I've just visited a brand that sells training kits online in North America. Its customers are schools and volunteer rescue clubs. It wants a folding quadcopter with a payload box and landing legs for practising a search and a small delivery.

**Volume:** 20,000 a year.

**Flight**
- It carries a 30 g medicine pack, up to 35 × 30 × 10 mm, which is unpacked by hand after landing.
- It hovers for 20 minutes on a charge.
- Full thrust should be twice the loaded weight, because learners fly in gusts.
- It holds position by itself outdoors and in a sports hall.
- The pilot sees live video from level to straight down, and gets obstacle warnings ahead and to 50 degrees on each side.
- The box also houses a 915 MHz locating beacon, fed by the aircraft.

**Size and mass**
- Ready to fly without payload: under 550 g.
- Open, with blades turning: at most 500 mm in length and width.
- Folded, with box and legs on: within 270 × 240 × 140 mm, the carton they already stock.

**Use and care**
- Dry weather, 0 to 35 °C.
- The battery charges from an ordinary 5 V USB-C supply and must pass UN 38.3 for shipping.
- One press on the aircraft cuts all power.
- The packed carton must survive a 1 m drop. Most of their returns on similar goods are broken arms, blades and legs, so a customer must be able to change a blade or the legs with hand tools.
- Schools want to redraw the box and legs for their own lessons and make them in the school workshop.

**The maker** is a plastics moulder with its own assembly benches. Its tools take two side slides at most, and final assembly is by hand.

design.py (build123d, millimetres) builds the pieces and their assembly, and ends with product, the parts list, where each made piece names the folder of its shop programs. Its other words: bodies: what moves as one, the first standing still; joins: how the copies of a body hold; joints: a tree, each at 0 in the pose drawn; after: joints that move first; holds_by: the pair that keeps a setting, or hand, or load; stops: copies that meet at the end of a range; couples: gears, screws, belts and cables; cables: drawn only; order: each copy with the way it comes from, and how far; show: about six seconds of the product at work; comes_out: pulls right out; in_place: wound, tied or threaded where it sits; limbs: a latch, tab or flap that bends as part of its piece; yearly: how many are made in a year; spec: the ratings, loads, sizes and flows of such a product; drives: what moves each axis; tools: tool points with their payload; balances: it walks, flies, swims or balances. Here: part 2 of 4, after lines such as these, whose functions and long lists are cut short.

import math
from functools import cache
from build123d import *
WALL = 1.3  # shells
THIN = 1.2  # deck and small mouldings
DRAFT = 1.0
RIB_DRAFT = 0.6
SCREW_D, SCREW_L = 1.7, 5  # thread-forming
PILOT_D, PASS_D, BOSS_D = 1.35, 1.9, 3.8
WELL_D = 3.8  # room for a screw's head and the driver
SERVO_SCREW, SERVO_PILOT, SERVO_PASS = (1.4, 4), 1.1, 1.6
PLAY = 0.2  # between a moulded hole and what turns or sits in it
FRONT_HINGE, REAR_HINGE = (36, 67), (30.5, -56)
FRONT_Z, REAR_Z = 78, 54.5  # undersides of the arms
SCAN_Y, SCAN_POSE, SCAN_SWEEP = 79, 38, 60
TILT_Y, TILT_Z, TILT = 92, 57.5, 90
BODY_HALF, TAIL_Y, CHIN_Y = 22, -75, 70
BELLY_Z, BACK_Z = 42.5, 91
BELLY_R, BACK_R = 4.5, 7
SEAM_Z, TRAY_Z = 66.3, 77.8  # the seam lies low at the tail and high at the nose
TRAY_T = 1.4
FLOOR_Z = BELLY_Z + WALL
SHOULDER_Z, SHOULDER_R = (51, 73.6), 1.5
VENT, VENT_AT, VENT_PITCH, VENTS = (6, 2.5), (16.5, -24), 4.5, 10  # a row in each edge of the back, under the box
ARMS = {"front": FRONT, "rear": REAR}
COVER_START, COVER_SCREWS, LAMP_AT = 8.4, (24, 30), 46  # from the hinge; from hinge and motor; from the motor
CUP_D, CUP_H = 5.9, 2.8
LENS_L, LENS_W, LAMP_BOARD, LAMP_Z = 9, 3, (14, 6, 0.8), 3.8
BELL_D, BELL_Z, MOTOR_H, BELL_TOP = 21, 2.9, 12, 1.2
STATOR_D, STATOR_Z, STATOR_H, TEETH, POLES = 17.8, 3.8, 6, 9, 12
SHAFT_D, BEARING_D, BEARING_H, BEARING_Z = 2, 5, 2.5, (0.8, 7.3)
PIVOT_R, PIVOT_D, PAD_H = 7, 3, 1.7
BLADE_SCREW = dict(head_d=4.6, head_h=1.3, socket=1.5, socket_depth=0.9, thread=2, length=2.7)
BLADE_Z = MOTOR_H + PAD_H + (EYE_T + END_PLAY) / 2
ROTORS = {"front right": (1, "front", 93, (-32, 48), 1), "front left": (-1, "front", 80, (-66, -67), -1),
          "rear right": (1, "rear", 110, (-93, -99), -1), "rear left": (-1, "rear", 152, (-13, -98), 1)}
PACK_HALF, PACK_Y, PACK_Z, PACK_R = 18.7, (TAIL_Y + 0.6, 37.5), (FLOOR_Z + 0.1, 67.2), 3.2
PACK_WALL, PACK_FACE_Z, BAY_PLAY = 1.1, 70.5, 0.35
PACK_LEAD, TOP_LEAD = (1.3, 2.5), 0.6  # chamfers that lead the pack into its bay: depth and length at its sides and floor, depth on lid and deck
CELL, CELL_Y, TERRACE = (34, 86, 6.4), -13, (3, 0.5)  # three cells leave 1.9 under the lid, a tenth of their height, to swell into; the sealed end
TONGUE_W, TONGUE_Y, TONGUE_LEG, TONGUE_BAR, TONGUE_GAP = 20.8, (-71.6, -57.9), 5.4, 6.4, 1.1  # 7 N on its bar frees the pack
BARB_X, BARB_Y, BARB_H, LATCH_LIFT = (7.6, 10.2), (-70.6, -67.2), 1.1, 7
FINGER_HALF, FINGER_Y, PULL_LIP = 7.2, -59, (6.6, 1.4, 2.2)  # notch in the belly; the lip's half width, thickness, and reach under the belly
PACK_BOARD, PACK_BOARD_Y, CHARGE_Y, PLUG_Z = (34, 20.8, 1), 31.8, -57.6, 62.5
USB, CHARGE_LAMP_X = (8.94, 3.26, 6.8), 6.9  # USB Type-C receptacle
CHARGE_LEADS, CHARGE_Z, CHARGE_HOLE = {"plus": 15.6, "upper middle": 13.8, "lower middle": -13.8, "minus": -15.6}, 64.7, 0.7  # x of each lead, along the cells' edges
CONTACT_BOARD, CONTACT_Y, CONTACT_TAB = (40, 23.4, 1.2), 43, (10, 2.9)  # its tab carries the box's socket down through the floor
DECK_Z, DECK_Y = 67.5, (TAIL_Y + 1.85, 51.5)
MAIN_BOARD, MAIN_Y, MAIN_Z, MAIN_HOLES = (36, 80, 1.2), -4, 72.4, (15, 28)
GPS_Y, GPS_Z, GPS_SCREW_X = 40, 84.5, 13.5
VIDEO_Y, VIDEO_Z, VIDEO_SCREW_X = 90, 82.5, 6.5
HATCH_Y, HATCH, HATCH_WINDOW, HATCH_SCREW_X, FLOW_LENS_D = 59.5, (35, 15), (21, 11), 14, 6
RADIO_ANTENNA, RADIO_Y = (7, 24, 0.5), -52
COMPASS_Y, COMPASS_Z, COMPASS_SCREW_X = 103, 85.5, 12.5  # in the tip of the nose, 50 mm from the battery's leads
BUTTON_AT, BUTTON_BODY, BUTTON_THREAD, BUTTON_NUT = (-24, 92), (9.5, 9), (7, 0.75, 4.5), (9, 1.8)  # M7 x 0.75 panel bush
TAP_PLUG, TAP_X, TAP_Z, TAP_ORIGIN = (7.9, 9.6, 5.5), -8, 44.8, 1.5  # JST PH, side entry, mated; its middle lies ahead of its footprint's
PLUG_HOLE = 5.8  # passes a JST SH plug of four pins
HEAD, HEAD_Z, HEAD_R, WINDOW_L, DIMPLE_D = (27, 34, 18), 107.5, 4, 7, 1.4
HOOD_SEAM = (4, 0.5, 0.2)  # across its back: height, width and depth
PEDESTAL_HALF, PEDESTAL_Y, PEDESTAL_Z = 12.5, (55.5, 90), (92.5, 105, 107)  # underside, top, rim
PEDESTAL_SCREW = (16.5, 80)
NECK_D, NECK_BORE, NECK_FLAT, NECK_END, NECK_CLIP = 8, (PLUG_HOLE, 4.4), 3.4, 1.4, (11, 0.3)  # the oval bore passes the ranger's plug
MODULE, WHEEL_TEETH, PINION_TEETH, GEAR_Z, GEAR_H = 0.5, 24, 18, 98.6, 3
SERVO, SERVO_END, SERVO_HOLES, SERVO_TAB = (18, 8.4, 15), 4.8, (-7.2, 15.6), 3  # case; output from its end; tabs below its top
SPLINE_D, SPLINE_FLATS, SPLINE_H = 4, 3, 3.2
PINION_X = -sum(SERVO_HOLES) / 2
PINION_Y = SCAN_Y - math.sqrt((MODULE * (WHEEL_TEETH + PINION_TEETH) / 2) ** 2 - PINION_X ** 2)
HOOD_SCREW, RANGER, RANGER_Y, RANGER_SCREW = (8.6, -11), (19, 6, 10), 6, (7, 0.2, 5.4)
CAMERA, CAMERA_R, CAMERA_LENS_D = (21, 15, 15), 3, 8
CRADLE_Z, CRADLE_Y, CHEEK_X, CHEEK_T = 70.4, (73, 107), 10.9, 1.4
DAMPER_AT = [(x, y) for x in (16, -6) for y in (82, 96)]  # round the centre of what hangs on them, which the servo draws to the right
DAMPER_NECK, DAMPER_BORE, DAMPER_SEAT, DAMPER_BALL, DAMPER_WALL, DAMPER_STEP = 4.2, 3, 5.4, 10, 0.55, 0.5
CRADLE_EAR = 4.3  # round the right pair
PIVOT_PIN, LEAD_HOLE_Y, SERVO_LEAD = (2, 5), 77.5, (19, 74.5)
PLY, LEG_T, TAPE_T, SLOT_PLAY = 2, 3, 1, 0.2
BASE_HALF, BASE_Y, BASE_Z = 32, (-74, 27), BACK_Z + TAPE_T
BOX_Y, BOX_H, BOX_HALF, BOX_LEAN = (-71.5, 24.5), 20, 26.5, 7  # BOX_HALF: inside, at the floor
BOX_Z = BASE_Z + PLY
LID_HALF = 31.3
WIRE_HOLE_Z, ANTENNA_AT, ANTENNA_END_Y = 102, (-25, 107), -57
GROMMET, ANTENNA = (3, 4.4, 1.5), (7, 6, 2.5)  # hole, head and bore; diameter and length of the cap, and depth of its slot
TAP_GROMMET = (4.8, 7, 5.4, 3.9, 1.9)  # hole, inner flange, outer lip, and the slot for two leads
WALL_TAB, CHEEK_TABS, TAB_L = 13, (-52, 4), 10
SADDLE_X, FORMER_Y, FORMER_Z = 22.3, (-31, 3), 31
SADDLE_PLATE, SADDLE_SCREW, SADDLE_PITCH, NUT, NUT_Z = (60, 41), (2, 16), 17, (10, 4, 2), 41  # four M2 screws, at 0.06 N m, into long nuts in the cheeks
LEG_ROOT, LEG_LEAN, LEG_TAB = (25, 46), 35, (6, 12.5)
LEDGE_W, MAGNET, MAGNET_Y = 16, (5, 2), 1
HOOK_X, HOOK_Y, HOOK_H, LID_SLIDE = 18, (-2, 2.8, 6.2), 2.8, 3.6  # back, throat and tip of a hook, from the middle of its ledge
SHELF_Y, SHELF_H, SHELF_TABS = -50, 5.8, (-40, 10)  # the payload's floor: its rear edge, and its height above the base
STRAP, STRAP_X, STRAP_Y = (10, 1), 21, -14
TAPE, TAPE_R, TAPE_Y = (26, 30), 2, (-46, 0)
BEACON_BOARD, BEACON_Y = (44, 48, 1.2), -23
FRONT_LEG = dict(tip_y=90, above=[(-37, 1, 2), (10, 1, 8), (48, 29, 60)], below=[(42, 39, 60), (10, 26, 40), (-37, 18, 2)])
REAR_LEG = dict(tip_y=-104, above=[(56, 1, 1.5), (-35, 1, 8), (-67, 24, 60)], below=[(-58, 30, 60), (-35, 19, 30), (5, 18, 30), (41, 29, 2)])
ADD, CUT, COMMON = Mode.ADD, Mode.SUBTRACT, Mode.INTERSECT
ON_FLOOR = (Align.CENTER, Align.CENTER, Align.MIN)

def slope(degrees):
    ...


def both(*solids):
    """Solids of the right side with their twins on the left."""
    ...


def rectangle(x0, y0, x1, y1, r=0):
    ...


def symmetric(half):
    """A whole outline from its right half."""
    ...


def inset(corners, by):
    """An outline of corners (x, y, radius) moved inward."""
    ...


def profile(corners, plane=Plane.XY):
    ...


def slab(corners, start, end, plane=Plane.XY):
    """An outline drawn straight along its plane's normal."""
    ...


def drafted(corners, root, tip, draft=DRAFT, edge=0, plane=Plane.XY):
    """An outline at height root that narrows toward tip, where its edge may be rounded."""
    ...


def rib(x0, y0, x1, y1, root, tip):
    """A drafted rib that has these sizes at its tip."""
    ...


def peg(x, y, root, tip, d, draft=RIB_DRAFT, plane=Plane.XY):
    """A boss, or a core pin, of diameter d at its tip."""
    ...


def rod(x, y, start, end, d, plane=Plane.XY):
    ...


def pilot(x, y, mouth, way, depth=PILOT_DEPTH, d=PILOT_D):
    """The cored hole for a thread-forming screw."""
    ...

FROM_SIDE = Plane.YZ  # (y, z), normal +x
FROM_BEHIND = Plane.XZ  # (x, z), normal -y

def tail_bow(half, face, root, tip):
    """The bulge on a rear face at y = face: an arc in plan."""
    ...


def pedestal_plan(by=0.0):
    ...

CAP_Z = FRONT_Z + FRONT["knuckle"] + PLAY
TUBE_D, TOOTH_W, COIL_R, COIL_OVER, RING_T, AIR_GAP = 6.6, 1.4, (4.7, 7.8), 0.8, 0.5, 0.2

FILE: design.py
def make_motor_stator():
    with BuildPart() as stator:
        with BuildSketch(Plane.XY.offset(STATOR_Z)):
            Circle(STATOR_D / 2)
            Circle(COIL_R[1] + 0.3, mode=CUT)
            with PolarLocations(STATOR_D / 2, TEETH, start_angle=180 / TEETH):
                Rectangle(3, 1.3, mode=CUT)
            with PolarLocations(6, TEETH):
                Rectangle(4.6, TOOTH_W)
            Circle(COIL_R[0] - 0.2)
            Circle(TUBE_D / 2, mode=CUT)
        extrude(amount=STATOR_H)
    return stator.part


def make_motor_winding():
    """Nine coils and the ring of links under them."""
    with BuildPart() as winding:
        with BuildSketch(Plane.YZ.offset(COIL_R[0])) as turn:
            with Locations((0, STATOR_Z + STATOR_H / 2)):
                RectangleRounded(TOOTH_W + 1.8, STATOR_H + 2 * COIL_OVER, 1.1)
                Rectangle(TOOTH_W, STATOR_H, mode=CUT)
        coil = extrude(amount=COIL_R[1] - COIL_R[0], mode=Mode.PRIVATE)
        with PolarLocations(0, TEETH):
            add(coil)
        with BuildSketch(Plane.XY.offset(STATOR_Z - COIL_OVER + 0.1)):
            Circle(COIL_R[1] - 0.4)
            Circle(COIL_R[1] - 1.4, mode=CUT)
        extrude(amount=0.5)
    return winding.part


def make_motor_bearing():
    """Shielded ball bearing 682ZZ, 2 x 5 x 2.5."""
    with BuildPart() as bearing:
        Cylinder(BEARING_D / 2, BEARING_H, align=ON_FLOOR)
        Hole(SHAFT_D / 2)
        with BuildSketch(Plane.XY, Plane.XY.offset(BEARING_H)):
            Circle(2.1)
            Circle(1.5, mode=CUT)
        extrude(amount=0.15, both=True, mode=CUT)
    return bearing.part


def make_motor_bell():
    """Spoked top with two tapped pads for the blades, on its steel ring."""
    r, under, hub = BELL_D / 2, MOTOR_H - BELL_TOP, BEARING_Z[1] + BEARING_H + 0.05
    with BuildPart() as bell:
        revolve(profile([(1, hub, 0), (1.5, hub, 0), (2.6, under, 0), (r - RING_T, under, 0), (r - RING_T, BELL_Z, 0), (r, BELL_Z, 0), (r, MOTOR_H - 0.5, 0), (r - 0.5, MOTOR_H, 0),
                         (2.4, MOTOR_H, 0), (2, MOTOR_H + 0.7, 0), (1, MOTOR_H + 0.7, 0)], FROM_BEHIND), Axis.Z)
        with BuildSketch(Plane.XY.offset(under)) as windows:
            Circle(r - 1.6)
            Circle(3.4, mode=CUT)
            Rectangle(BELL_D, 5.2, mode=CUT)
            Rectangle(1.6, BELL_D, mode=CUT)
            fillet(windows.vertices(), 0.8)
        extrude(amount=BELL_TOP, mode=CUT)
        for x in (PIVOT_R, -PIVOT_R):
            add(rod(x, 0, MOTOR_H, MOTOR_H + PAD_H, 5))
            add([rod(x, 0, under, MOTOR_H + PAD_H, BLADE_SCREW["thread"]), rod(x, 0, MOTOR_H + PAD_H - 0.5, MOTOR_H + PAD_H, BLADE_SCREW["thread"] + 0.1)], mode=CUT)
    return bell.part


def make_motor_magnets():
    """Twelve segments, spaced by a thin cage."""
    outer, inner = BELL_D / 2 - RING_T, STATOR_D / 2 + AIR_GAP
    with BuildPart() as magnets:
        with BuildSketch(Plane.XY.offset(STATOR_Z - 0.4)):
            Circle(outer)
            Circle(inner, mode=CUT)
        extrude(amount=STATOR_H + 0.8)
        with BuildSketch(Plane.XY.offset(STATOR_Z - 0.4)):
            with PolarLocations(outer, POLES):
                Rectangle(3, 0.8)
        extrude(amount=STATOR_H + 0.4, mode=CUT)
    return magnets.part


CLIP_Z = BEARING_Z[0] - 0.45


def make_motor_shaft():
    with BuildPart() as shaft:
        add([rod(0, 0, CLIP_Z + 0.425, MOTOR_H + 0.9, SHAFT_D), rod(0, 0, 0, 1, 1.5), rod(0, 0, -0.4, CLIP_Z - 0.025, SHAFT_D)])
    return shaft.part


def make_motor_clip():
    with BuildPart() as clip:
        with BuildSketch():
            Circle(2)
            Circle(0.75, mode=CUT)
            Rectangle(2, 1.25, align=(Align.MIN, Align.CENTER), mode=CUT)
        extrude(amount=0.4)
    return clip.part


# ================================================================ battery but for its rear face
LID_Z = PACK_Z[1] - PACK_WALL
PACK_FLOOR = PACK_Z[0] + PACK_WALL
SOCKET = (16, 4.5, 5.4)
BLADES_X, CONTACT = (-5, -2, 2, 5), (0.8, 4, 3.2)


def pack_plan(back, half):
    """With the chamfers of the nose."""
    depth, length = PACK_LEAD
    return symmetric([(half, back, 0), (half, PACK_Y[1] - length - (half - PACK_HALF) * length / depth, 0), (PACK_HALF - depth, PACK_Y[1], 0)])


def pack_body(by=0.0, top=PACK_FACE_Z):
    half, (depth, length) = lambda z: PACK_HALF - (PACK_FACE_Z - z) * slope(RIB_DRAFT), PACK_LEAD
    section = inset(symmetric([(half(PACK_Z[0]), PACK_Z[0], PACK_R), (half(top + 2 * by), top + 2 * by, 0)]), by)
    plan = drafted(inset(pack_plan(PACK_Y[0], 30), by - 3 * slope(RIB_DRAFT)), PACK_FACE_Z + 3, 40, RIB_DRAFT)
    chin = [(PACK_Y[1] - 3 * length, PACK_Z[0] - 2 * depth, 0), (PACK_Y[1] + 2 * length, PACK_Z[0] - 2 * depth, 0), (PACK_Y[1] + 2 * length, PACK_Z[0] + 3 * depth, 0)]
    return ((slab(section, -PACK_Y[1] - 2, -PACK_Y[0] + 2, FROM_BEHIND) & plan) - slab(inset(chin, -by), -30, 30, FROM_SIDE)).solid()


def pack_steps():
    """Where the case is lower than its rear face: the lid's seat, and the notch for the socket."""
    return [slab(rectangle(-30, PACK_Y[0] + PACK_WALL + 0.1, 30, 60), LID_Z, 80),
            drafted(rectangle(-SOCKET[0] / 2 - 0.4, PACK_Y[1] - 3, SOCKET[0] / 2 + 0.4, 60), LID_Z + 1, PLUG_Z - SOCKET[2] / 2 - 0.3)]


BOARD_FACES = [face for y in (PACK_BOARD_Y, CHARGE_Y - PACK_BOARD[2]) for face in ((y, -1), (y + PACK_BOARD[2], 1))]  # y, and the way that each looks


def make_battery_case():
    (tip, root), (barb_back, barb_front), (lip_half, lip_t, lip_h), z = TONGUE_Y, BARB_Y, PULL_LIP, PACK_Z[0]
    with BuildPart() as case:
        add([pack_body(), tail_bow(PACK_HALF - PACK_R, PACK_Y[0] + 0.5, PACK_FACE_Z, z)])
        add([pack_body(PACK_WALL), *pack_steps()], mode=CUT)
        # slots of the protection board and the charge board
        ribs = [rib(15.6, y + way * 0.72 - 0.45, 20, y + way * 0.72 + 0.45, z, LID_Z - 2.5) for y, way in BOARD_FACES]
        add(both(*[(r & pack_body(PACK_WALL / 2)).solid() for r in ribs]))
        # latch: a tongue in the floor, of two legs and a bar, with two barbs; its ribs lie inside the belly
        with BuildSketch(Plane.XY.offset(z)):
            with Locations((0, root)):
                Rectangle(TONGUE_W + 2 * TONGUE_GAP, root - tip + TONGUE_GAP, align=(Align.CENTER, Align.MAX))
                Rectangle(TONGUE_W, root - tip, align=(Align.CENTER, Align.MAX), mode=CUT)
                Rectangle(TONGUE_W - 2 * TONGUE_LEG, root - tip - TONGUE_BAR, align=(Align.CENTER, Align.MAX))
        extrude(amount=PACK_WALL, mode=CUT)
        low = FLOOR_Z - BARB_H
        add(both(slab([(barb_back, z + 0.3, 0), (barb_back, low, 0), (barb_back + 0.7, low, 0), (barb_front, z, 0), (barb_front, z + 0.3, 0)], *BARB_X, FROM_SIDE)))
        add([rib(-lip_half + 0.6, tip + y, lip_half - 0.6, tip + y + 1, z + 0.3, BELLY_Z + 0.3) for y in (0.6, 2.8, 5)])
        # the finger that presses the bar pulls on this lip, which also guards it
        add(drafted(rectangle(-lip_half, tip - TONGUE_GAP - 0.3 - lip_t, lip_half, tip - TONGUE_GAP - 0.3, 0.5), z + 0.3, BELLY_Z - lip_h))
    return case.part


def make_battery_lid():
    """Welded on; its lip centres it in the case, and its forks hold the top edges of both boards. z = 0 is its underside."""
    y1, inner, charge_face = PACK_Y[1] - 0.05, PACK_HALF - PACK_WALL - 0.2, CHARGE_Y - PACK_BOARD[2]
    with BuildPart() as lid:
        add(slab(inset(pack_plan(PACK_Y[0] + PACK_WALL + 0.1, PACK_HALF), 0.05), 0, PACK_WALL))
        add(slab([(y1, PACK_WALL, 0), (y1 - PACK_LEAD[1], PACK_WALL, 0), (y1, PACK_WALL - TOP_LEAD, 0)], -BODY_HALF, BODY_HALF, FROM_SIDE), mode=CUT)
        add(both(slab(rectangle(inner - 0.9, CHARGE_Y + 2.5, inner, PACK_BOARD_Y - 2.5), -0.8, 0)))
        add(slab(rectangle(-SOCKET[0] / 2, y1 - PACK_WALL, SOCKET[0] / 2, y1), -0.7, 0))
        add(both(*[drafted(rectangle(8.6, y + way * 0.68 - 0.65, 12.5, y + way * 0.68 + 0.65), 0, -1.2, 8) for y, way in BOARD_FACES]))
        with BuildSketch():  # charge socket and lamp
            with Locations((0, charge_face - USB[1] / 2)):
                RectangleRounded(USB[0] + 2 * PLAY, USB[1] + 2 * PLAY, 1.4)
            with Locations((CHARGE_LAMP_X, charge_face - 1)):
                Circle(0.8)
        extrude(amount=PACK_WALL, mode=CUT)
    return lid.part


def make_cell():
    """Its tabs leave the sealed terrace at the +y end."""
    (width, length, height), (terrace, seal) = CELL, TERRACE
    with BuildPart() as cell:
        add(slab(rectangle(-width / 2, 0, width / 2, height, 2), terrace - length / 2, length / 2, FROM_BEHIND))
        add(slab(rectangle(2 - width / 2, 0, width / 2 - 2, length / 2), (height - seal) / 2, (height + seal) / 2))
    return cell.part


def make_charge_socket():
    """USB Type-C receptacle, lying on its board with its mouth at y = 0."""
    width, height, length = USB
    with BuildPart() as socket:
        add(slab(rectangle(-width / 2, 0, width / 2, height, 1.3), 0, length, FROM_BEHIND))
        add(slab(rectangle(0.3 - width / 2, 0.35, width / 2 - 0.3, height - 0.35, 1.1), 0, 6.2, FROM_BEHIND), mode=CUT)
        add(slab(rectangle(-3.35, height / 2 - 0.35, 3.35, height / 2 + 0.35), 1.75, length, FROM_BEHIND))
    return socket.part


def make_battery_socket():
    with BuildPart() as socket:
        Box(SOCKET[0], SOCKET[2], SOCKET[1], align=ON_FLOOR)
        with Locations(*[(x, 0, 0.6) for x in BLADES_X]):
            Box(CONTACT[0], CONTACT[2] + 0.2, SOCKET[1], align=ON_FLOOR, mode=CUT)
    return socket.part


def make_battery_plug():
    height = CONTACT_Y - PACK_Y[1] - 0.1
    with BuildPart() as plug:
        Box(SOCKET[0], SOCKET[2], height, align=ON_FLOOR)
        with Locations(*[(x, 0, height) for x in BLADES_X]):
            Box(CONTACT[0], CONTACT[2], CONTACT[1], align=ON_FLOOR)
    return plug.part


# ================================================================ boards and connectors
def board_outline(size, corner=1, foot=0):
    """Centred on its origin; foot bevels the two lower corners to suit a round floor."""
    x, y = size[0] / 2, size[1] / 2
    return symmetric([(x - foot, -y, 0), (x, -y + foot, 0), (x, y, 0)]) if foot else rectangle(-x, -y, x, y, corner)


BOARD_SCREW_HOLE = 2
POWER_X, POWER_HOLE, POWER_Y, POWER_Z = 2.4, 1.7, 17.5, 54  # the two 18 AWG leads
CONTACT_Z = FLOOR_Z + 0.1 + CONTACT_BOARD[1] / 2
PACK_BOARD_Z = PACK_FLOOR + 0.1 + PACK_BOARD[1] / 2
MOTOR_PLUG_X, MOTOR_PLUG, MOTOR_PLUG_OUT = 6.5, (11, 10, 2.2), 3
SIGNAL_X, SIGNAL_H = 15.4, 6.3
# side of the main board, y on it, and number of pins
SIGNALS = {"rear right lamp": (1, -21, 2), "status lamp": (1, -14.8, 2), "video board": (1, -7.6, 4), "tilt servo": (1, 0.6, 4), "satellite receiver": (1, 8.8, 4), "front right lamp": (1, 16, 2),
           "rear left lamp": (-1, -21, 2), "ranger": (-1, -13.8, 4), "scan servo": (-1, -5.6, 4), "flow camera": (-1, 2.6, 4), "compass": (-1, 10.8, 4), "front left lamp": (-1, 18, 2)}
BUTTON_SOCKET = (-8, 6)  # on the back of the contact board
RADIO_SOCKET, BEACON_SOCKET, COAX_H, LAMP_PAD = (8.5, -17.2), (-16, ANTENNA_AT[0] - BEACON_Y), 1.3, (-4.5, 1)


def bare_board(size, holes=(), tab=None, **shape):
    with BuildPart() as board:
        with BuildSketch():
            add([profile(corners) for corners in (board_outline(size, **shape), tab) if corners])
        extrude(amount=size[2], dir=(0, 0, 1))
        for x, y, d in holes:
            with Locations((x, y)):
                Hole(d / 2)
    return board.part


def make_main_board():
    return bare_board(MAIN_BOARD, [*[(i * MAIN_HOLES[0], j * MAIN_HOLES[1], BOARD_SCREW_HOLE) for i in (1, -1) for j in (1, -1)], *[(s * POWER_X, POWER_Y, POWER_HOLE) for s in (1, -1)]], corner=1.5)


def make_contact_board():
    (width, drop), edge = CONTACT_TAB, -CONTACT_BOARD[1] / 2
    tab = rectangle(TAP_X - width / 2, edge - drop, TAP_X + width / 2, 0, 0.5)
    return bare_board(CONTACT_BOARD, [(s * POWER_X, POWER_Z - CONTACT_Z, POWER_HOLE) for s in (1, -1)], tab, foot=2.5)


def make_battery_board():
    return bare_board(PACK_BOARD, [(-x, CHARGE_Z - PACK_BOARD_Z, CHARGE_HOLE) for x in CHARGE_LEADS.values()], foot=2)


def make_charge_board():
    return bare_board(PACK_BOARD, [(x, CHARGE_Z - PACK_BOARD_Z, CHARGE_HOLE) for x in CHARGE_LEADS.values()], foot=2)


def make_lamp_board():
    return bare_board(LAMP_BOARD)


def make_beacon_board():
    return bare_board(BEACON_BOARD, corner=2)


def side_entry(size):
    """A header with its keyed plug, which points to -y."""
    with BuildPart() as plug:
        Box(*size, align=ON_FLOOR)
        with Locations(*[(s * size[0] / 2, -size[1] / 2) for s in (1, -1)]):
            Box(2, 2 * MOTOR_PLUG_OUT, 2 * size[2], mode=CUT)
    return plug.part


def make_motor_connector():
    return side_entry(MOTOR_PLUG)


def make_tap_connector():
    return side_entry(TAP_PLUG)


def top_entry(pins):
    """A JST SH header with its keyed plug standing in it."""
    with BuildPart() as plug:
        Box(pins + 2, 2.9, 4.3, align=ON_FLOOR)
        Box(pins + 1, 2.2, SIGNAL_H, align=ON_FLOOR)
    return plug.part


def make_two_pin_connector():
    return top_entry(2)


def make_four_pin_connector():
    return top_entry(4)


def module(size, screw_x, chip):
    """A bought board with two screw holes and its antenna patch or screening can."""
    with BuildPart() as unit:
        with BuildSketch():
            RectangleRounded(*size, 2)
            with GridLocations(2 * screw_x, 0, 2, 1):
                Circle(PASS_D / 2, mode=CUT)
        extrude(amount=1)
        with BuildSketch(Plane.XY.offset(1)):
            RectangleRounded(*chip[:2], 1)
        extrude(amount=chip[2])
    return unit.part


def make_satellite_receiver():
    return module((32, 20), GPS_SCREW_X, (18, 18, 4))


def make_video_board():
    return module((28, 16), VIDEO_SCREW_X, (8.5, 14, 2.4))


def make_compass():
    return module((30, 8), COMPASS_SCREW_X, (3, 3, 1))


def make_flow_camera():
    with BuildPart() as camera:
        Box(8.4, 8.4, 4, align=ON_FLOOR)
        add(rod(0, 0, 0, -THIN, FLOW_LENS_D))
        with Locations((0, 0, 4)):
            Box(16, 8.4, 1, align=ON_FLOOR)
    return camera.part


def make_power_button():
    """Latching panel switch; its shoulder bears at z = 0, and its bush and plunger point down."""
    (d, height), (thread, _, bush) = BUTTON_BODY, BUTTON_THREAD
    with BuildPart() as button:
        add([rod(0, 0, 0, height, d), rod(0, 0, 0, -bush, thread), rod(0, 0, 0, -bush - 3, 5)])
        fillet(button.edges().filter_by(GeomType.CIRCLE).sort_by(Axis.Z)[0], 0.8)
    return button.part


def make_button_nut():
    with BuildPart() as nut:
        with BuildSketch():
            RegularPolygon(BUTTON_NUT[0] / 2, 6, major_radius=False)
            Circle(BUTTON_THREAD[0] / 2, mode=CUT)
        extrude(amount=BUTTON_NUT[1])
    return nut.part


def make_radio_antenna():
    """A film dipole, stuck under the back."""
    with BuildPart() as antenna:
        Box(*RADIO_ANTENNA, align=ON_FLOOR)
    return antenna.part


def make_status_lamp():
    with BuildPart() as lamp:
        Box(2, 5, 6, align=ON_FLOOR)
    return lamp.part


# ================================================================ sensor head: origin on the scan axis, under the head
HOOD_Y = (-HEAD[1] / 2, HEAD[1] / 2 - WINDOW_L)


def head_section(by=0.0, under=0.0):
    half = HEAD[0] / 2
    return inset(symmetric([(half, -under, 0 if under else 1.8), (half - (HEAD[2] + under) * slope(DRAFT), HEAD[2], HEAD_R)]), by)


def hood_body(by=0.0):
    body = slab(head_section(by, 0.01 + 3 * by), -HOOD_Y[1] - 3 * by, 20, FROM_BEHIND) & drafted(rectangle(-30, HOOD_Y[0] + by, 30, 30), -4, 20)
    return body.solid()


def hood_seam(reach=1):
    z, width, depth = HOOD_SEAM
    return slab(rectangle(-HEAD[0], HOOD_Y[0] - reach, HEAD[0], HOOD_Y[0] + depth + (z + 4) * slope(DRAFT)), z - width / 2, z + width / 2)


def make_sensor_hood():
    with BuildPart() as hood:
        add(hood_body())
        fillet([e for e in hood.faces().sort_by(Axis.Y)[0].edges() if e.center().Z > 1], 1)
        add(hood_body(THIN), mode=CUT)
        add(both(peg(*HOOD_SCREW, HEAD[2] - THIN + 0.1, CUP_H, BOSS_D - 0.3)))
        add(both(pilot(*HOOD_SCREW, CUP_H, 1, 8)), mode=CUT)
        add(peg(0, HEAD[2] / 2, -HOOD_Y[0], -HOOD_Y[0] - 0.6, DIMPLE_D, 15, FROM_BEHIND), mode=CUT)  # a dimple in the back
        add(hood_seam(), mode=CUT)
    return hood.part


def window_body(by=0.0):
    return drafted(head_section(by), -HOOD_Y[1] + 4 * by, -HEAD[1] / 2 + by, 1.5, 1.6 - by, FROM_BEHIND)


def make_sensor_window():
    """Front cap, clear to infrared; a lip at the top and sides enters the hood."""
    with BuildPart() as window:
        add(window_body())
        lip = slab(head_section(THIN + PLAY / 2), -HOOD_Y[1] - 1, -HOOD_Y[1] + 1.5, FROM_BEHIND) & slab(rectangle(-20, -20, 20, 20), 3, 20)
        add(drafted(head_section(THIN - 0.1), -HOOD_Y[1], -HEAD[1] / 2 + 1.1, 1.5, plane=FROM_BEHIND) & slab(rectangle(-20, -20, 20, 20), -1, 3), mode=CUT)
        add(lip)
        add(drafted(head_section(THIN + PLAY / 2 + 1), -HOOD_Y[1] + 2, -HEAD[1] / 2 + 1.1, plane=FROM_BEHIND), mode=CUT)
    return window.part


def neck_section(grow=0.0):
    """The neck's end, with the flat that drives it."""
    with BuildSketch() as section:
        Circle(NECK_D / 2 + grow)
        with Locations((0, NECK_FLAT + grow)):
            Rectangle(NECK_D, 2, align=(Align.CENTER, Align.MIN), mode=CUT)
    return section.sketch


def neck_bore(by=0.0):
    x, y = (size / 2 + 0.1 + by for size in NECK_BORE)
    return drafted(rectangle(-x, -y, x, y, y - 0.1), THIN + 0.1, GEAR_Z - HEAD_Z - NECK_END - 0.1 + by, 0.5)


def base_cups(by=0.0):
    return both(rod(*HOOD_SCREW, 0.5 - by, CUP_H - by, CUP_D - 2 * by))


def make_sensor_base():
    """Floor of the head with the hollow neck that it turns on."""
    half, shoulder, (x, y, z) = HEAD[0] / 2 - THIN - 0.12, GEAR_Z + GEAR_H - HEAD_Z, RANGER_SCREW
    with BuildPart() as base:
        add(slab(rectangle(-half, HOOD_Y[0] + THIN + 0.2, half, HOOD_Y[1] - 0.05, 0.5), 0, THIN))
        add([rod(0, 0, 0, PEDESTAL_Z[2] - HEAD_Z + 0.02, NECK_D + 2.4), peg(0, 0, 0, shoulder, NECK_D - 0.06, 0.7), *base_cups(), *both(peg(x, y, 0.5, z, BOSS_D))])
        extrude(neck_section(-0.03).moved(Pos(0, 0, shoulder)), -GEAR_H - NECK_END, taper=0.5)
        chamfer(base.faces().sort_by(Axis.Z)[0].edges(), 0.4)
        add([neck_bore(), *both(rod(*HOOD_SCREW, 0, CUP_H - THIN, WELL_D), rod(*HOOD_SCREW, 0, CUP_H, PASS_D), pilot(x, y, z, -1))], mode=CUT)
    return base.part


def make_ranger():
    """Time-of-flight unit with its two lenses and two ears, standing on z = 0."""
    x, y, z = RANGER_SCREW
    with BuildPart() as ranger:
        with Locations((0, RANGER_Y)):
            Box(*RANGER, align=ON_FLOOR)
        add(both(rod(4.8, RANGER[2] / 2 + 0.5, -RANGER_Y, -RANGER_Y - 7.5, 7, FROM_BEHIND), slab(rectangle(x - 2, y - 2, x + 2, RANGER_Y, 1), z - THIN, z - THIN + 1)))
        add(both(rod(x, y, 0, z + 2, PASS_D)), mode=CUT)
    return ranger.part


def pedestal_body(by=0.0):
    low, top, rim = PEDESTAL_Z
    return drafted(pedestal_plan(by - by * slope(DRAFT)), low - by, top - by) if by else drafted(pedestal_plan(), low, rim, edge=0.5)


def make_pedestal():
    """It stands in the nose's window, screwed on from inside, and houses the scan gears."""
    (low, top, rim), (y0, y1), (ex, ey) = PEDESTAL_Z, PEDESTAL_Y, PEDESTAL_SCREW
    servo_x = PINION_X + SERVO_HOLES[1]
    with BuildPart() as pedestal:
        add(pedestal_body())
        add([pedestal_body(THIN), drafted(rectangle(-PEDESTAL_HALF + 1.6, y0 + 2.8, PEDESTAL_HALF - 1.6, y1 - 1.6, 1), rim + 0.1, top, 3)], mode=CUT)
        # bush, ears and the servo's bosses
        add(peg(0, SCAN_Y, top - 0.5, rim, NECK_D + 2.6).fuse(peg(0, SCAN_Y, top - 0.5, GEAR_Z + GEAR_H + 0.3, NECK_D + 2.6)))
        post = peg(servo_x, PINION_Y, top - 0.5, low, BOSS_D - 0.3) & pedestal_body(THIN / 2)
        add(both(slab(rectangle(PEDESTAL_HALF - 0.6, ey - 3, ex + 2.4, ey + 3, 0.5), low, low + THIN), post.solid(), peg(servo_x, PINION_Y, low, low + 5, BOSS_D - 0.4)))
        add([peg(0, SCAN_Y, rim + 0.1, GEAR_Z, NECK_D + 0.12, 0.5), *both(rod(ex, ey, low, low + THIN, PASS_D), pilot(servo_x, PINION_Y, low, 1, 3.8, SERVO_PILOT))], mode=CUT)
    return pedestal.part


def gear_outline(teeth, backlash=0.08):
    """Involute teeth, 20 degrees, the first centred on +x."""
    pitch, pressure = MODULE * teeth / 2, math.radians(20)
    base, tip, root = pitch * math.cos(pressure), pitch + MODULE, pitch - 1.25 * MODULE
    roll = lambda r: math.tan(a := math.acos(min(base / r, 1))) - a
    half = lambda r: (math.pi * MODULE / 2 - backlash) / (2 * pitch) + roll(pitch) - roll(r)
    at = lambda r, angle: Vector(r * math.cos(angle), r * math.sin(angle))
    edges, step = [], 2 * math.pi / teeth
    for k in range(teeth):
        up, down = ([at(r, k * step + s * half(r)) for r in (root, base, pitch, tip)] for s in (-1, 1))
        edges += [Edge.make_line(up[0], up[1]), Edge.make_three_point_arc(*up[1:]), Edge.make_line(up[3], down[3]), Edge.make_three_point_arc(*down[:0:-1]),
                  Edge.make_line(down[1], down[0]), Edge.make_line(down[0], at(root, (k + 1) * step - half(root)))]
    return Face(Wire(edges))


def spline_section(grow=0.0):
    with BuildSketch() as section:
        Circle(SPLINE_D / 2 + grow)
        Rectangle(2 * SPLINE_D, SPLINE_FLATS + 2 * grow, mode=COMMON)
    return section.sketch


PINION_SEAT = 1.1
MESH_ANGLE = math.degrees(math.atan2(PINION_Y - SCAN_Y, PINION_X))


def make_scan_wheel():
    with BuildPart() as wheel:
        extrude(gear_outline(WHEEL_TEETH).rotate(Axis.Z, MESH_ANGLE + SCAN_POSE), GEAR_H, dir=(0, 0, 1))
        extrude(neck_section(0.03), GEAR_H, mode=CUT)
    return wheel.part


def make_neck_clip():
    """Push-on fastener: six teeth bite the neck under the wheel."""
    with BuildPart() as clip:
        with BuildSketch():
            Circle(NECK_CLIP[0] / 2)
            Circle(NECK_D / 2 - 0.2, mode=CUT)
            with PolarLocations(NECK_D / 2, 6):
                Rectangle(1.4, 0.6, mode=CUT)
        extrude(amount=NECK_CLIP[1])
    return clip.part


def make_scan_pinion():
    """z = 0 is the underside of its teeth; the hub below sits on the servo, and a screw holds it there."""
    hub = SPLINE_H - 0.4
    with BuildPart() as pinion:
        extrude(gear_outline(PINION_TEETH), GEAR_H, dir=(0, 0, 1))
        add(rod(0, 0, 0, -hub, SPLINE_D + 2.4))
        extrude(spline_section(0.05).moved(Pos(0, 0, -hub)), hub + 0.1, mode=CUT)
        add([rod(0, 0, 0, GEAR_H, SERVO_PASS), peg(0, 0, GEAR_H, PINION_SEAT, 3.1)], mode=CUT)
    return pinion.part


def make_servo_case():
    """Micro servo; the origin is where the output leaves its top."""
    length, width, height = SERVO
    with BuildPart() as case:
        add(slab(rectangle(-SERVO_END, -width / 2, length - SERVO_END, width / 2, 0.8), -height, 0))
        add(slab(rectangle(SERVO_HOLES[0] - 2, -width / 2 + 1, SERVO_HOLES[1] + 2, width / 2 - 1, 1), -SERVO_TAB - 1, -SERVO_TAB))
        add([rod(0, 0, -2, 0, SPLINE_D + 0.05), *[rod(x, 0, -height, 0, SERVO_PASS) for x in SERVO_HOLES]], mode=CUT)
    return case.part


def make_servo_output():
    with BuildPart() as output:
        extrude(spline_section(), SPLINE_H)
        add(rod(0, 0, -2, 0, SPLINE_D))
        add(pilot(0, 0, SPLINE_H, -1, 3.8, SERVO_PILOT), mode=CUT)
    return output.part


# ================================================================ camera: origin on the tilt axis
CAMERA_BACK = -CAMERA[1] / 2 + THIN
SERVO_X = CHEEK_X + CHEEK_T + 1.9 - SERVO_TAB  # top of the tilt servo's case


def camera_section(by=0.0):
    return inset(rectangle(-CAMERA[0] / 2, -CAMERA[2] / 2, CAMERA[0] / 2, CAMERA[2] / 2, CAMERA_R), by)

def camera_bores(length=4):
    """For the servo's output on the right and the pivot pin on the left."""
    inner = CAMERA[0] / 2 - 3
    return [Solid.extrude(FROM_SIDE.offset(inner) * spline_section(-0.04).face(), (length, 0, 0)), rod(0, 0, -inner, -inner - length, PIVOT_PIN[0] + 0.12, FROM_SIDE)]


def make_camera_housing():
    front = CAMERA[1] / 2
    with BuildPart() as housing:
        add([drafted(camera_section(), -CAMERA_BACK, -front, edge=1.2, plane=FROM_BEHIND), peg(0, 0, -front + 0.5, -front - 1.2, CAMERA_LENS_D + 2.4, 5, FROM_BEHIND)])
        add(drafted(camera_section(THIN), -CAMERA_BACK, -front + THIN, plane=FROM_BEHIND), mode=CUT)
        add(both(drafted(rectangle(CAMERA[0] / 2 - 2.7, -3.2, CAMERA[0] / 2 - 0.7, 3.2), -front + THIN - 0.3, 3.2, RIB_DRAFT, plane=FROM_BEHIND)))
        add([rod(0, 0, 0, -front - 2, CAMERA_LENS_D + PLAY, FROM_BEHIND), *camera_bores()], mode=CUT)
    return housing.part


def make_camera_back():
    """z = 0 bears on the housing; the lip goes in."""
    with BuildPart() as back:
        add(drafted(camera_section(), 0, -THIN, edge=0.6))
        add(slab(camera_section(THIN + PLAY / 2), 0, 1.4))
        add([slab(camera_section(2 * THIN + PLAY / 2), 0, 1.4), rod(0, 0, -THIN, 0, 2.4)], mode=CUT)
    return back.part


def make_camera_module():
    front = CAMERA[1] / 2
    with BuildPart() as camera:
        add(slab(rectangle(-7, -5.5, 7, 5.5, 1), -front + THIN, 2, FROM_BEHIND))
        add(rod(0, 0, 0, -front - 0.8, CAMERA_LENS_D, FROM_BEHIND))
    return camera.part


def cheek_holes():
    """The servo's window and its two screw holes in the right cheek, and the pivot's bearing in the left one."""
    inner, outer = CHEEK_X - 1, CHEEK_X + CHEEK_T + 3
    window = rectangle(SERVO_END - SERVO[0] - 0.15, -SERVO[1] / 2 - 0.15, SERVO_END + 0.15, SERVO[1] / 2 + 0.15, 0.8)
    return [slab(window, inner, outer, FROM_SIDE), *[rod(-x, 0, inner, outer, SERVO_PILOT, FROM_SIDE) for x in SERVO_HOLES], rod(0, 0, -inner, -outer, PIVOT_PIN[0] + PLAY, FROM_SIDE)]


def cradle_ear():
    """It reaches over the servo for the right pair of dampers; its underside is drafted for the mould's slide."""
    z, outer, ((x, back), (_, front)) = CRADLE_Z - TILT_Z, CHEEK_X + CHEEK_T, DAMPER_AT[:2]
    ear = slab(rectangle(0, back - TILT_Y - CRADLE_EAR, x + CRADLE_EAR, front - TILT_Y + CRADLE_EAR, CRADLE_EAR - 0.3), z, z + THIN)
    return ear & slab([(0, z, 0), (outer, z, 0), (outer + 20, z + 20 * slope(RIB_DRAFT), 0), (outer + 20, z + 2, 0), (0, z + 2, 0)], -30, 30, FROM_BEHIND)


def make_camera_cradle():
    """A plate that hangs on four dampers, with a cheek for the tilt servo and one for the pivot pin."""
    z, (y0, y1), outer = CRADLE_Z - TILT_Z, (y - TILT_Y for y in CRADLE_Y), CHEEK_X + CHEEK_T
    with BuildPart() as cradle:
        add(slab(rectangle(-outer, y0, outer, y1, 0), z, z + THIN))
        add(cradle_ear())
        taper = slab([(CHEEK_X - 0.25, z + 0.5, 0), (CHEEK_X, -7, 0), (outer, -7, 0), (outer, z + 0.5, 0)], -30, 30, FROM_BEHIND)
        add(taper & slab([(y0, z + 0.5, 0), (y0 + 0.6, -6.2, 2), (10.2, -6.2, 2), (12, z + 0.5, 0)], 0, 30, FROM_SIDE))
        add(taper.mirror(Plane.YZ) & slab([(-9, z + 0.5, 0), (-3.6, -4, 3), (3.6, -4, 3), (9, z + 0.5, 0)], -30, 0, FROM_SIDE))
        add([rod(-x, 0, outer - 0.5, SERVO_X + SERVO_TAB, BOSS_D, FROM_SIDE) for x in SERVO_HOLES])
        add(cheek_holes(), mode=CUT)
        with BuildSketch(Plane.XY.offset(z)):
            with Locations(*[(x, y - TILT_Y) for x, y in DAMPER_AT]):
                Circle(DAMPER_NECK / 2)
            with Locations((0, LEAD_HOLE_Y - TILT_Y)):
                Circle(PLUG_HOLE / 2)
        extrude(amount=THIN, mode=CUT)
    return cradle.part


DAMPER_GAP = (THIN, TRAY_Z - TRAY_T - CRADLE_Z)  # from the cradle's underside


def damper_room(past=0.0):
    """The hollow of the ball and of its necks."""
    (low, high), bore, r = DAMPER_GAP, DAMPER_BORE / 2, DAMPER_BALL / 2 - DAMPER_WALL
    a, b, top = low + DAMPER_STEP + DAMPER_WALL, high - DAMPER_STEP - DAMPER_WALL, high + TRAY_T + 1.4
    return Solid.revolve(profile([(0, -1.4, 0), (bore, -1.4, 0), (bore, a, 0.3), (r, a, (b - a) / 2 - 0.1), (r, b, (b - a) / 2 - 0.1), (bore, b, 0.3), (bore, top + past, 0), (0, top + past, 0)], FROM_BEHIND), 360, Axis.Z)


def make_damper():
    """A hollow ball of 30 Shore A, whose two necks fold and pop into cradle and tray; z = 0 is the cradle's underside.
    At 0.16 N/mm each, the camera rides at 40 Hz and under, a third of the rotors' 120 Hz."""
    (low, high), neck, seat, r = DAMPER_GAP, DAMPER_NECK / 2, DAMPER_SEAT / 2, DAMPER_BALL / 2
    a, b, top = low + DAMPER_STEP, high - DAMPER_STEP, high + TRAY_T
    with BuildPart() as damper:
        revolve(profile([(0, -1.4, 0), (neck, -1.4, 0), (seat, -0.5, 0), (seat, 0, 0), (neck, 0, 0), (neck, low, 0), (seat, low, 0), (seat, a, 0), (r, a, (b - a) / 2 - 0.1), (r, b, (b - a) / 2 - 0.1),
                         (seat, b, 0), (seat, high, 0), (neck, high, 0), (neck, top, 0), (seat, top, 0), (seat, top + 0.5, 0), (neck, top + 1.4, 0), (0, top + 1.4, 0)], FROM_BEHIND), Axis.Z)
        add(damper_room(), mode=CUT)
    return damper.part


# ================================================================ box, saddle and legs: flat pieces, each drawn from z = 0 up
BOX_MID, BOX_L = sum(BOX_Y) / 2, BOX_Y[1] - BOX_Y[0]
LEDGE_Z = BOX_H - LEG_T - PLY  # above the box's floor
LEDGE_Y = BOX_L / 2 - PLY - LEDGE_W / 2
HALF_LAP_Z = (FORMER_Z + BELLY_Z) / 2
SADDLE_Y = sum(FORMER_Y) / 2
SADDLE_SCREW_Y = [SADDLE_Y + s * SADDLE_PITCH / 2 for s in (1, -1)]


def box_half(height):
    return BOX_HALF + height * slope(BOX_LEAN)


def flat(corners, thickness, slots=(), holes=()):
    """slots: (x, y, width, height) of the tab that enters; holes: (x, y, diameter)."""
    with BuildPart() as piece:
        with BuildSketch():
            add(profile(corners))
            for x, y, w, h in slots:
                with Locations((x, y)):
                    Rectangle(w + SLOT_PLAY, h + SLOT_PLAY, mode=CUT)
            for x, y, d in holes:
                with Locations((x, y)):
                    Circle(d / 2, mode=CUT)
        extrude(amount=thickness, dir=(0, 0, 1))
    return piece.part


def square(points):
    return [(x, y, 0) for x, y in points]


def make_box_base():
    walls = [(s * WALL_TAB, BOX_MID + t * (BOX_L - PLY) / 2, TAB_L, PLY) for s in (1, -1) for t in (1, -1)]
    cheeks = [(s * (SADDLE_X + PLY / 2), y, PLY, TAB_L) for s in (1, -1) for y in CHEEK_TABS]
    return flat(rectangle(-BASE_HALF, BASE_Y[0], BASE_HALF, BASE_Y[1], 3.5), PLY, walls + cheeks)


def end_wall(holes):
    a, b = WALL_TAB - TAB_L / 2, WALL_TAB + TAB_L / 2
    return flat(symmetric(square([(a, 0), (a, -PLY), (b, -PLY), (b, 0), (BOX_HALF, 0), (box_half(BOX_H), BOX_H)])), PLY, holes=holes)


def make_box_rear_wall():
    return end_wall([(0, WIRE_HOLE_Z - BOX_Z, TAP_GROMMET[0])])


def make_box_front_wall():
    return end_wall([])


def up_the_wall(height):
    return height / math.cos(math.radians(BOX_LEAN))


def side_wall(side, holes):
    tabs = [*((s * LEDGE_Y, LEDGE_Z) for s in (1, -1)), *((side * (y - BOX_MID), SHELF_H) for y in SHELF_TABS)]
    slots = [(u, up_the_wall(height + PLY / 2) + 0.12, TAB_L, PLY + 0.25) for u, height in tabs]
    return flat(rectangle(-BOX_L / 2, PLY * slope(BOX_LEAN), BOX_L / 2, up_the_wall(BOX_H)), PLY, slots, holes)


def make_box_right_wall():
    return side_wall(1, [])


def make_box_left_wall():
    return side_wall(-1, [(BOX_MID - ANTENNA_AT[0], up_the_wall(ANTENNA_AT[1] - BOX_Z), GROMMET[0])])


def wall_tab(x, y):
    return [(x, y - TAB_L / 2), (x + PLY, y - TAB_L / 2), (x + PLY, y + TAB_L / 2), (x, y + TAB_L / 2)]


def make_box_ledge():
    """Ties the side walls, holds a magnet, and passes two of the lid's hooks through its notches."""
    x, y = box_half(LEDGE_Z), LEDGE_W / 2
    notches = [(s * HOOK_X, -y, PLY + SLOT_PLAY, 2 * (y + HOOK_Y[1]) + SLOT_PLAY) for s in (1, -1)]
    return flat(symmetric(square([(x, -y), *wall_tab(x, 0), (x, y)])), PLY, notches, [(0, MAGNET_Y, MAGNET[0] + SLOT_PLAY)])


def make_box_shelf():
    """The payload's floor above the beacon board, with two slots for the strap and notches for the supply plug and the antenna's lead."""
    x = box_half(SHELF_H)
    corners = symmetric(square([(x, SHELF_Y), *(p for y in SHELF_TABS for p in wall_tab(x, y)), (x, BOX_Y[1] - PLY)]))
    slots = [*((s * STRAP_X, STRAP_Y, 2 * STRAP[1], STRAP[0] + 1) for s in (1, -1)), (0, SHELF_Y, TAP_PLUG[0] + 2, 25), (-x, ANTENNA_AT[0], 16, 5)]
    return flat(corners, PLY, slots)


def make_payload_strap():
    """Hook and loop, drawn shut round the empty shelf."""
    width, thick = STRAP
    loop = rectangle(-STRAP_X - thick / 2, -thick, STRAP_X + thick / 2, PLY + thick, thick + 0.3)
    with BuildPart() as strap:
        add(slab(loop, -width / 2, width / 2, FROM_BEHIND))
        add(slab(inset(loop, thick), -width / 2, width / 2, FROM_BEHIND), mode=CUT)
    return strap.part


def make_box_lid():
    return flat(rectangle(-LID_HALF, -BOX_L / 2, LID_HALF, BOX_L / 2, 1.5), PLY)


def make_lid_frame():
    """Glued under the lid; it guides the lid and holds its hooks and magnets. It is short at the rear, so that the lid slides back to come off."""
    x, y, (back, throat, _) = box_half(BOX_H - LEG_T) - 0.2, BOX_L / 2 - PLY - 0.2, HOOK_Y
    mortises = [(s * HOOK_X, t * LEDGE_Y + (back + throat) / 2, PLY, throat - back) for s in (1, -1) for t in (1, -1)]
    return flat(rectangle(-x, LID_SLIDE - y, x, y, 2), LEG_T, [(0, 0, 2 * x - 9, 2 * (y - LEDGE_W)), *mortises], [(0, s * LEDGE_Y + MAGNET_Y, MAGNET[0] + SLOT_PLAY) for s in (1, -1)])


def make_lid_hook():
    """(y, z) from the lid's underside: it slides forward under a ledge, and the magnets keep it there."""
    (back, throat, tip), under = HOOK_Y, -LEG_T - PLY - 0.1
    return flat(square([(back, 0), (back, under - HOOK_H), (tip, under - HOOK_H), (tip, under - 0.5), (tip - 1.2, under), (throat, under), (throat, 0)]), PLY)


def make_saddle_cheek():
    """(y, z): it hangs from the box's base beside the waist and clears the shoulder; two T-slots take the nuts for the legs' screws."""
    tabs = [p for y in CHEEK_TABS[::-1] for p in ((y + TAB_L / 2, BASE_Z), (y + TAB_L / 2, BOX_Z), (y - TAB_L / 2, BOX_Z), (y - TAB_L / 2, BASE_Z))]
    corners = [(-70, BASE_Z, 0), (-70, SHOULDER_Z[1] + 0.3, 0), (-37.5, SHOULDER_Z[1] + 0.3, 1), (-37.5, FORMER_Z, 1), (9.5, FORMER_Z, 1), (20, 62, 20), (20, BASE_Z, 0), *square(tabs)]
    t_slot = [slot for y in SADDLE_SCREW_Y for slot in ((y, FORMER_Z, SADDLE_SCREW[0], 2 * (SADDLE_SCREW[1] - 1)), (y, NUT_Z + (NUT[2] + SLOT_PLAY) / 2, NUT[0], NUT[2]))]
    air_way = (VENT_AT[1], BASE_Z, (VENTS - 1) * VENT_PITCH, 2 * (BACK_R + TAPE_T))  # a notch in its top edge frees the vents of the back
    return flat(corners, PLY, [*((y, FORMER_Z, LEG_T, 2 * (HALF_LAP_Z - FORMER_Z)) for y in FORMER_Y), *t_slot, air_way])


def make_saddle_plate():
    """Glued under the formers; four screws draw it against the cheeks, so that the legs come off and free the shells."""
    x, y = (size / 2 for size in SADDLE_PLATE)
    return flat(rectangle(-x, -y, x, y, 2), PLY, [(0, 0, 36, 26)], [(s * (SADDLE_X + PLY / 2), u - SADDLE_Y, SADDLE_SCREW[0] + 0.4) for s in (1, -1) for u in SADDLE_SCREW_Y])


def on_leg(down, out=0.0):
    """(x, z) of a point so far down the right legs' slope, and so far out of it."""
    a = math.radians(LEG_LEAN)
    return LEG_ROOT[0] + down * math.sin(a) + out * math.cos(a), LEG_ROOT[1] - down * math.cos(a) + out * math.sin(a)


def make_saddle_former():
    """(x, z): it passes under the belly, is halved dry into both cheeks, and its tenons carry the legs."""
    down = lambda z: (LEG_ROOT[1] - z) / math.cos(math.radians(LEG_LEAN))
    half = [on_leg(down(FORMER_Z)), on_leg(LEG_TAB[1]), on_leg(LEG_TAB[1], 2 * LEG_T), on_leg(LEG_TAB[0], 2 * LEG_T), on_leg(LEG_TAB[0]), on_leg(down(BELLY_Z))]
    laps = [(s * (SADDLE_X + PLY / 2), BELLY_Z, PLY, 2 * (BELLY_Z - HALF_LAP_Z)) for s in (1, -1)]
    return flat(symmetric(square(half)), LEG_T, [*laps, (TAP_X, BELLY_Z, 5, 8)])


def leg(shape, out):
    """(y, minus the distance down the slope), with two mortises."""
    tip, y = on_leg(0, out)[1] / math.cos(math.radians(LEG_LEAN)), shape["tip_y"]
    way = math.copysign(1, y)
    corners = [*shape["above"], (y + way, tip - 1.6, 0), (y, tip, 0), (y - 2.5 * way, tip, 0), *shape["below"]]
    return flat([(u, -s, r) for u, s, r in corners], LEG_T, [(u, -sum(LEG_TAB) / 2, LEG_T, LEG_TAB[1] - LEG_TAB[0]) for u in FORMER_Y])


def make_rear_leg():
    return leg(REAR_LEG, 0)


def make_front_leg():
    return leg(FRONT_LEG, LEG_T)


def make_foam_tape():
    return flat(rectangle(-TAPE[0] / 2, -TAPE[1] / 2, TAPE[0] / 2, TAPE[1] / 2, TAPE_R), TAPE_T)


def make_magnet():
    with BuildPart() as magnet:
        Cylinder(MAGNET[0] / 2, MAGNET[1], align=ON_FLOOR)
        chamfer(magnet.edges().filter_by(GeomType.CIRCLE), 0.2)
    return magnet.part


def make_grommet():
    """Rubber bush for the antenna's lead; z = 0 is the wall's inner face."""
    hole, head, bore = (d / 2 for d in GROMMET)
    with BuildPart() as grommet:
        revolve(profile([(bore, -0.8, 0), (hole + 0.3, -0.8, 0), (hole + 0.4, 0, 0), (hole, 0, 0), (hole, PLY, 0), (head, PLY, 0), (head, PLY + 1.8, 1), (bore, PLY + 1.8, 0)], FROM_BEHIND), Axis.Z)
    return grommet.part


def make_tap_grommet():
    """It grips the two supply leads in the rear wall; z = 0 is the wall's inner face."""
    hole, flange, lip, *slot = TAP_GROMMET
    with BuildPart() as grommet:
        add([rod(0, 0, 0, PLY, hole), rod(0, 0, 0, -1.5, flange), Solid.make_cone(lip / 2, hole / 2 - 0.1, 0.5, Plane.XY.offset(PLY))])
        with BuildSketch(Plane.XY.offset(-1.5)):
            SlotOverall(*slot)
        extrude(amount=PLY + 2, mode=CUT)
    return grommet.part


def make_antenna():
    """The round cap on the end of the lead; its slot is glued over the edge of the base."""
    with BuildPart() as cap:
        add(rod(0, 0, -ANTENNA[2], ANTENNA[1], ANTENNA[0]))
        fillet(cap.edges().filter_by(GeomType.CIRCLE).sort_by(Axis.Z)[-1], 2.2)
        fillet(cap.edges().filter_by(GeomType.CIRCLE).sort_by(Axis.Z)[0], 1.2)
        Box(PLY + 0.04, ANTENNA[0], ANTENNA[2], align=(Align.CENTER, Align.CENTER, Align.MAX), mode=CUT)
    return cap.part


# ================================================================ screws
def pan_screw(d, length, head_d, head_h, point):
    with BuildPart() as screw:
        revolve(profile([(0, -length, 0), (point[0] / 2, -length, 0), (d / 2, point[1] - length, 0), (d / 2, 0, 0), (head_d / 2, 0, 0), (head_d / 2, head_h / 2, 0), (head_d / 3, head_h, 0), (0, head_h, 0)], FROM_BEHIND), Axis.Z)
        with BuildSketch(Plane.XY.offset(head_h)):
            Rectangle(head_d * 0.55, head_d * 0.12)
            Rectangle(head_d * 0.12, head_d * 0.55)
        extrude(amount=-head_h * 0.55, mode=CUT)
    return screw.part


def make_shell_screw():
    return pan_screw(SCREW_D, SCREW_L, 3.2, 1.4, (0.3, 1.36))


def make_servo_screw():
    return pan_screw(*SERVO_SCREW, 2.7, 1.16, (0.3, 1.12))


def make_motor_screw():
    return pan_screw(2, 4, 4, 1.6, (1.5, 0.24))


def make_saddle_screw():
    return pan_screw(*SADDLE_SCREW, 4, 1.6, (1.5, 0.24))


def make_saddle_nut():
    with BuildPart() as nut:
        with BuildSketch():
            Rectangle(NUT[1], NUT[0])
            Circle(SADDLE_SCREW[0] / 2, mode=CUT)
        extrude(amount=NUT[2])
    return nut.part


def make_pivot_pin():
    with BuildPart() as pin:
        Cylinder(PIVOT_PIN[0] / 2, PIVOT_PIN[1], align=ON_FLOOR)
        chamfer(pin.edges().filter_by(GeomType.CIRCLE), 0.2)
    return pin.part


# ================================================================ where everything stands
DOWN = Rot(180, 0, 0)  # a screw that is driven from below


def arm_place(side, name):
    (x, y), z = (FRONT_HINGE, FRONT_Z) if name == "front" else (REAR_HINGE, REAR_Z)
    return Pos(side * x, y, z) * Rot(0, 0, 90 - side * (90 - ARMS[name]["angle"]))


ARM_AT = [arm_place(side, name) for side, name, *_ in ROTORS.values()]
ARM_KIND = [name for _, name, *_ in ROTORS.values()]
MOTOR_AT = [at * Pos(ARMS[name]["length"], 0, ARMS[name]["seat"]) for at, name in zip(ARM_AT, ARM_KIND)]
BELL_AT = [Pos(at.position) * Rot(0, 0, r[2]) for at, r in zip(MOTOR_AT, ROTORS.values())]
PIVOT_AT = [at * Rot(0, 0, turn) * Pos(PIVOT_R, 0, 0) for at in BELL_AT for turn in (0, 180)]
SWINGS = [swing_angle for r in ROTORS.values() for swing_angle in r[3]]
HANDS = [r[4] for r in ROTORS.values() for _ in r[3]]
BLADE_AT = [at * Pos(0, 0, BLADE_Z) * Rot(0, 0, angle) for at, angle in zip(PIVOT_AT, SWINGS)]
LAMP_PLACE = [at * Pos(ARMS[name]["length"] - LAMP_AT, 0, 0) for at, name in zip(ARM_AT, ARM_KIND)]
HINGE_AT = [Pos(at.position.X, at.position.Y, CAP_Z if name == "front" else DECK_Z) * Rot(0, 0, 90 - 90 * side) for at, (side, name, *_) in zip(ARM_AT, ROTORS.values())]
HEAD_AT = Pos(0, SCAN_Y, HEAD_Z) * Rot(0, 0, -SCAN_POSE)
SCAN_SERVO_AT = Pos(PINION_X, PINION_Y, PEDESTAL_Z[0] + SERVO_TAB)
PINION_TURN = Rot(0, 0, MESH_ANGLE + 180 + 180 / PINION_TEETH)
CAMERA_AT = Pos(0, TILT_Y, TILT_Z)
TILT_SERVO_AT = CAMERA_AT * Plane((SERVO_X, 0, 0), x_dir=(0, -1, 0), z_dir=(-1, 0, 0)).location
MAIN_AT = Pos(0, MAIN_Y, MAIN_Z)
MAIN_TOP = MAIN_Z + MAIN_BOARD[2]
CONTACT_AT = Plane((0, CONTACT_Y + CONTACT_BOARD[2], CONTACT_Z), x_dir=(1, 0, 0), z_dir=(0, -1, 0)).location
PACK_BOARD_AT = Plane((0, PACK_BOARD_Y, PACK_BOARD_Z), x_dir=(-1, 0, 0), z_dir=(0, 1, 0)).location
CHARGE_AT = Plane((0, CHARGE_Y, PACK_BOARD_Z), x_dir=(1, 0, 0), z_dir=(0, -1, 0)).location
USB_MOUTH = PACK_Z[1] - 0.1 - PACK_BOARD_Z
BUTTON_SOCKET_AT = CONTACT_AT * Pos(*BUTTON_SOCKET) * DOWN
BEACON_AT = Pos(0, BEACON_Y, BOX_Z + TAPE_T)
MOTOR_PLUG_Y = MAIN_BOARD[1] / 2 + MOTOR_PLUG_OUT - MOTOR_PLUG[1] / 2
MOTOR_PLUG_AT = [Pos(side * MOTOR_PLUG_X, MAIN_Y, MAIN_TOP) * Rot(0, 0, 180 * (name == "front")) * Pos(0, -MOTOR_PLUG_Y) for side, name, *_ in ROTORS.values()]
SIGNAL_AT = {name: Pos(side * SIGNAL_X, MAIN_Y + y, MAIN_TOP) * Rot(0, 0, 90 * side) for name, (side, y, _) in SIGNALS.items()}
BEACON_PLUG_Y = -BEACON_BOARD[1] / 2 + TAP_PLUG[1] / 2 - 1
TAP_AT = [Plane((TAP_X, CONTACT_Y + CONTACT_BOARD[2], TAP_Z), x_dir=(-1, 0, 0), z_dir=(0, 1, 0)).location, BEACON_AT * Pos(0, BEACON_PLUG_Y, BEACON_BOARD[2])]
RADIO_Z = BACK_Z - WALL - RADIO_ANTENNA[2]
SIDES = (1, -1)


def wall_place(side):
    a = math.radians(BOX_LEAN)
    return Plane((side * BOX_HALF, BOX_MID, BOX_Z), x_dir=(0, side, 0), z_dir=(side * math.cos(a), 0, -math.sin(a))).location


def leg_place(side, out):
    (x, z), a = on_leg(0, out + LEG_T * (side < 0)), math.radians(LEG_LEAN)
    return Plane((side * x, 0, z), x_dir=(0, 1, 0), z_dir=(math.cos(a), 0, side * math.sin(a))).location


GROMMET_AT = wall_place(-1) * Pos(BOX_MID - ANTENNA_AT[0], up_the_wall(ANTENNA_AT[1] - BOX_Z))
ANTENNA_PLACE = Pos(-BASE_HALF, ANTENNA_END_Y, BASE_Z + PLY / 2) * Rot(0, -90, 0)
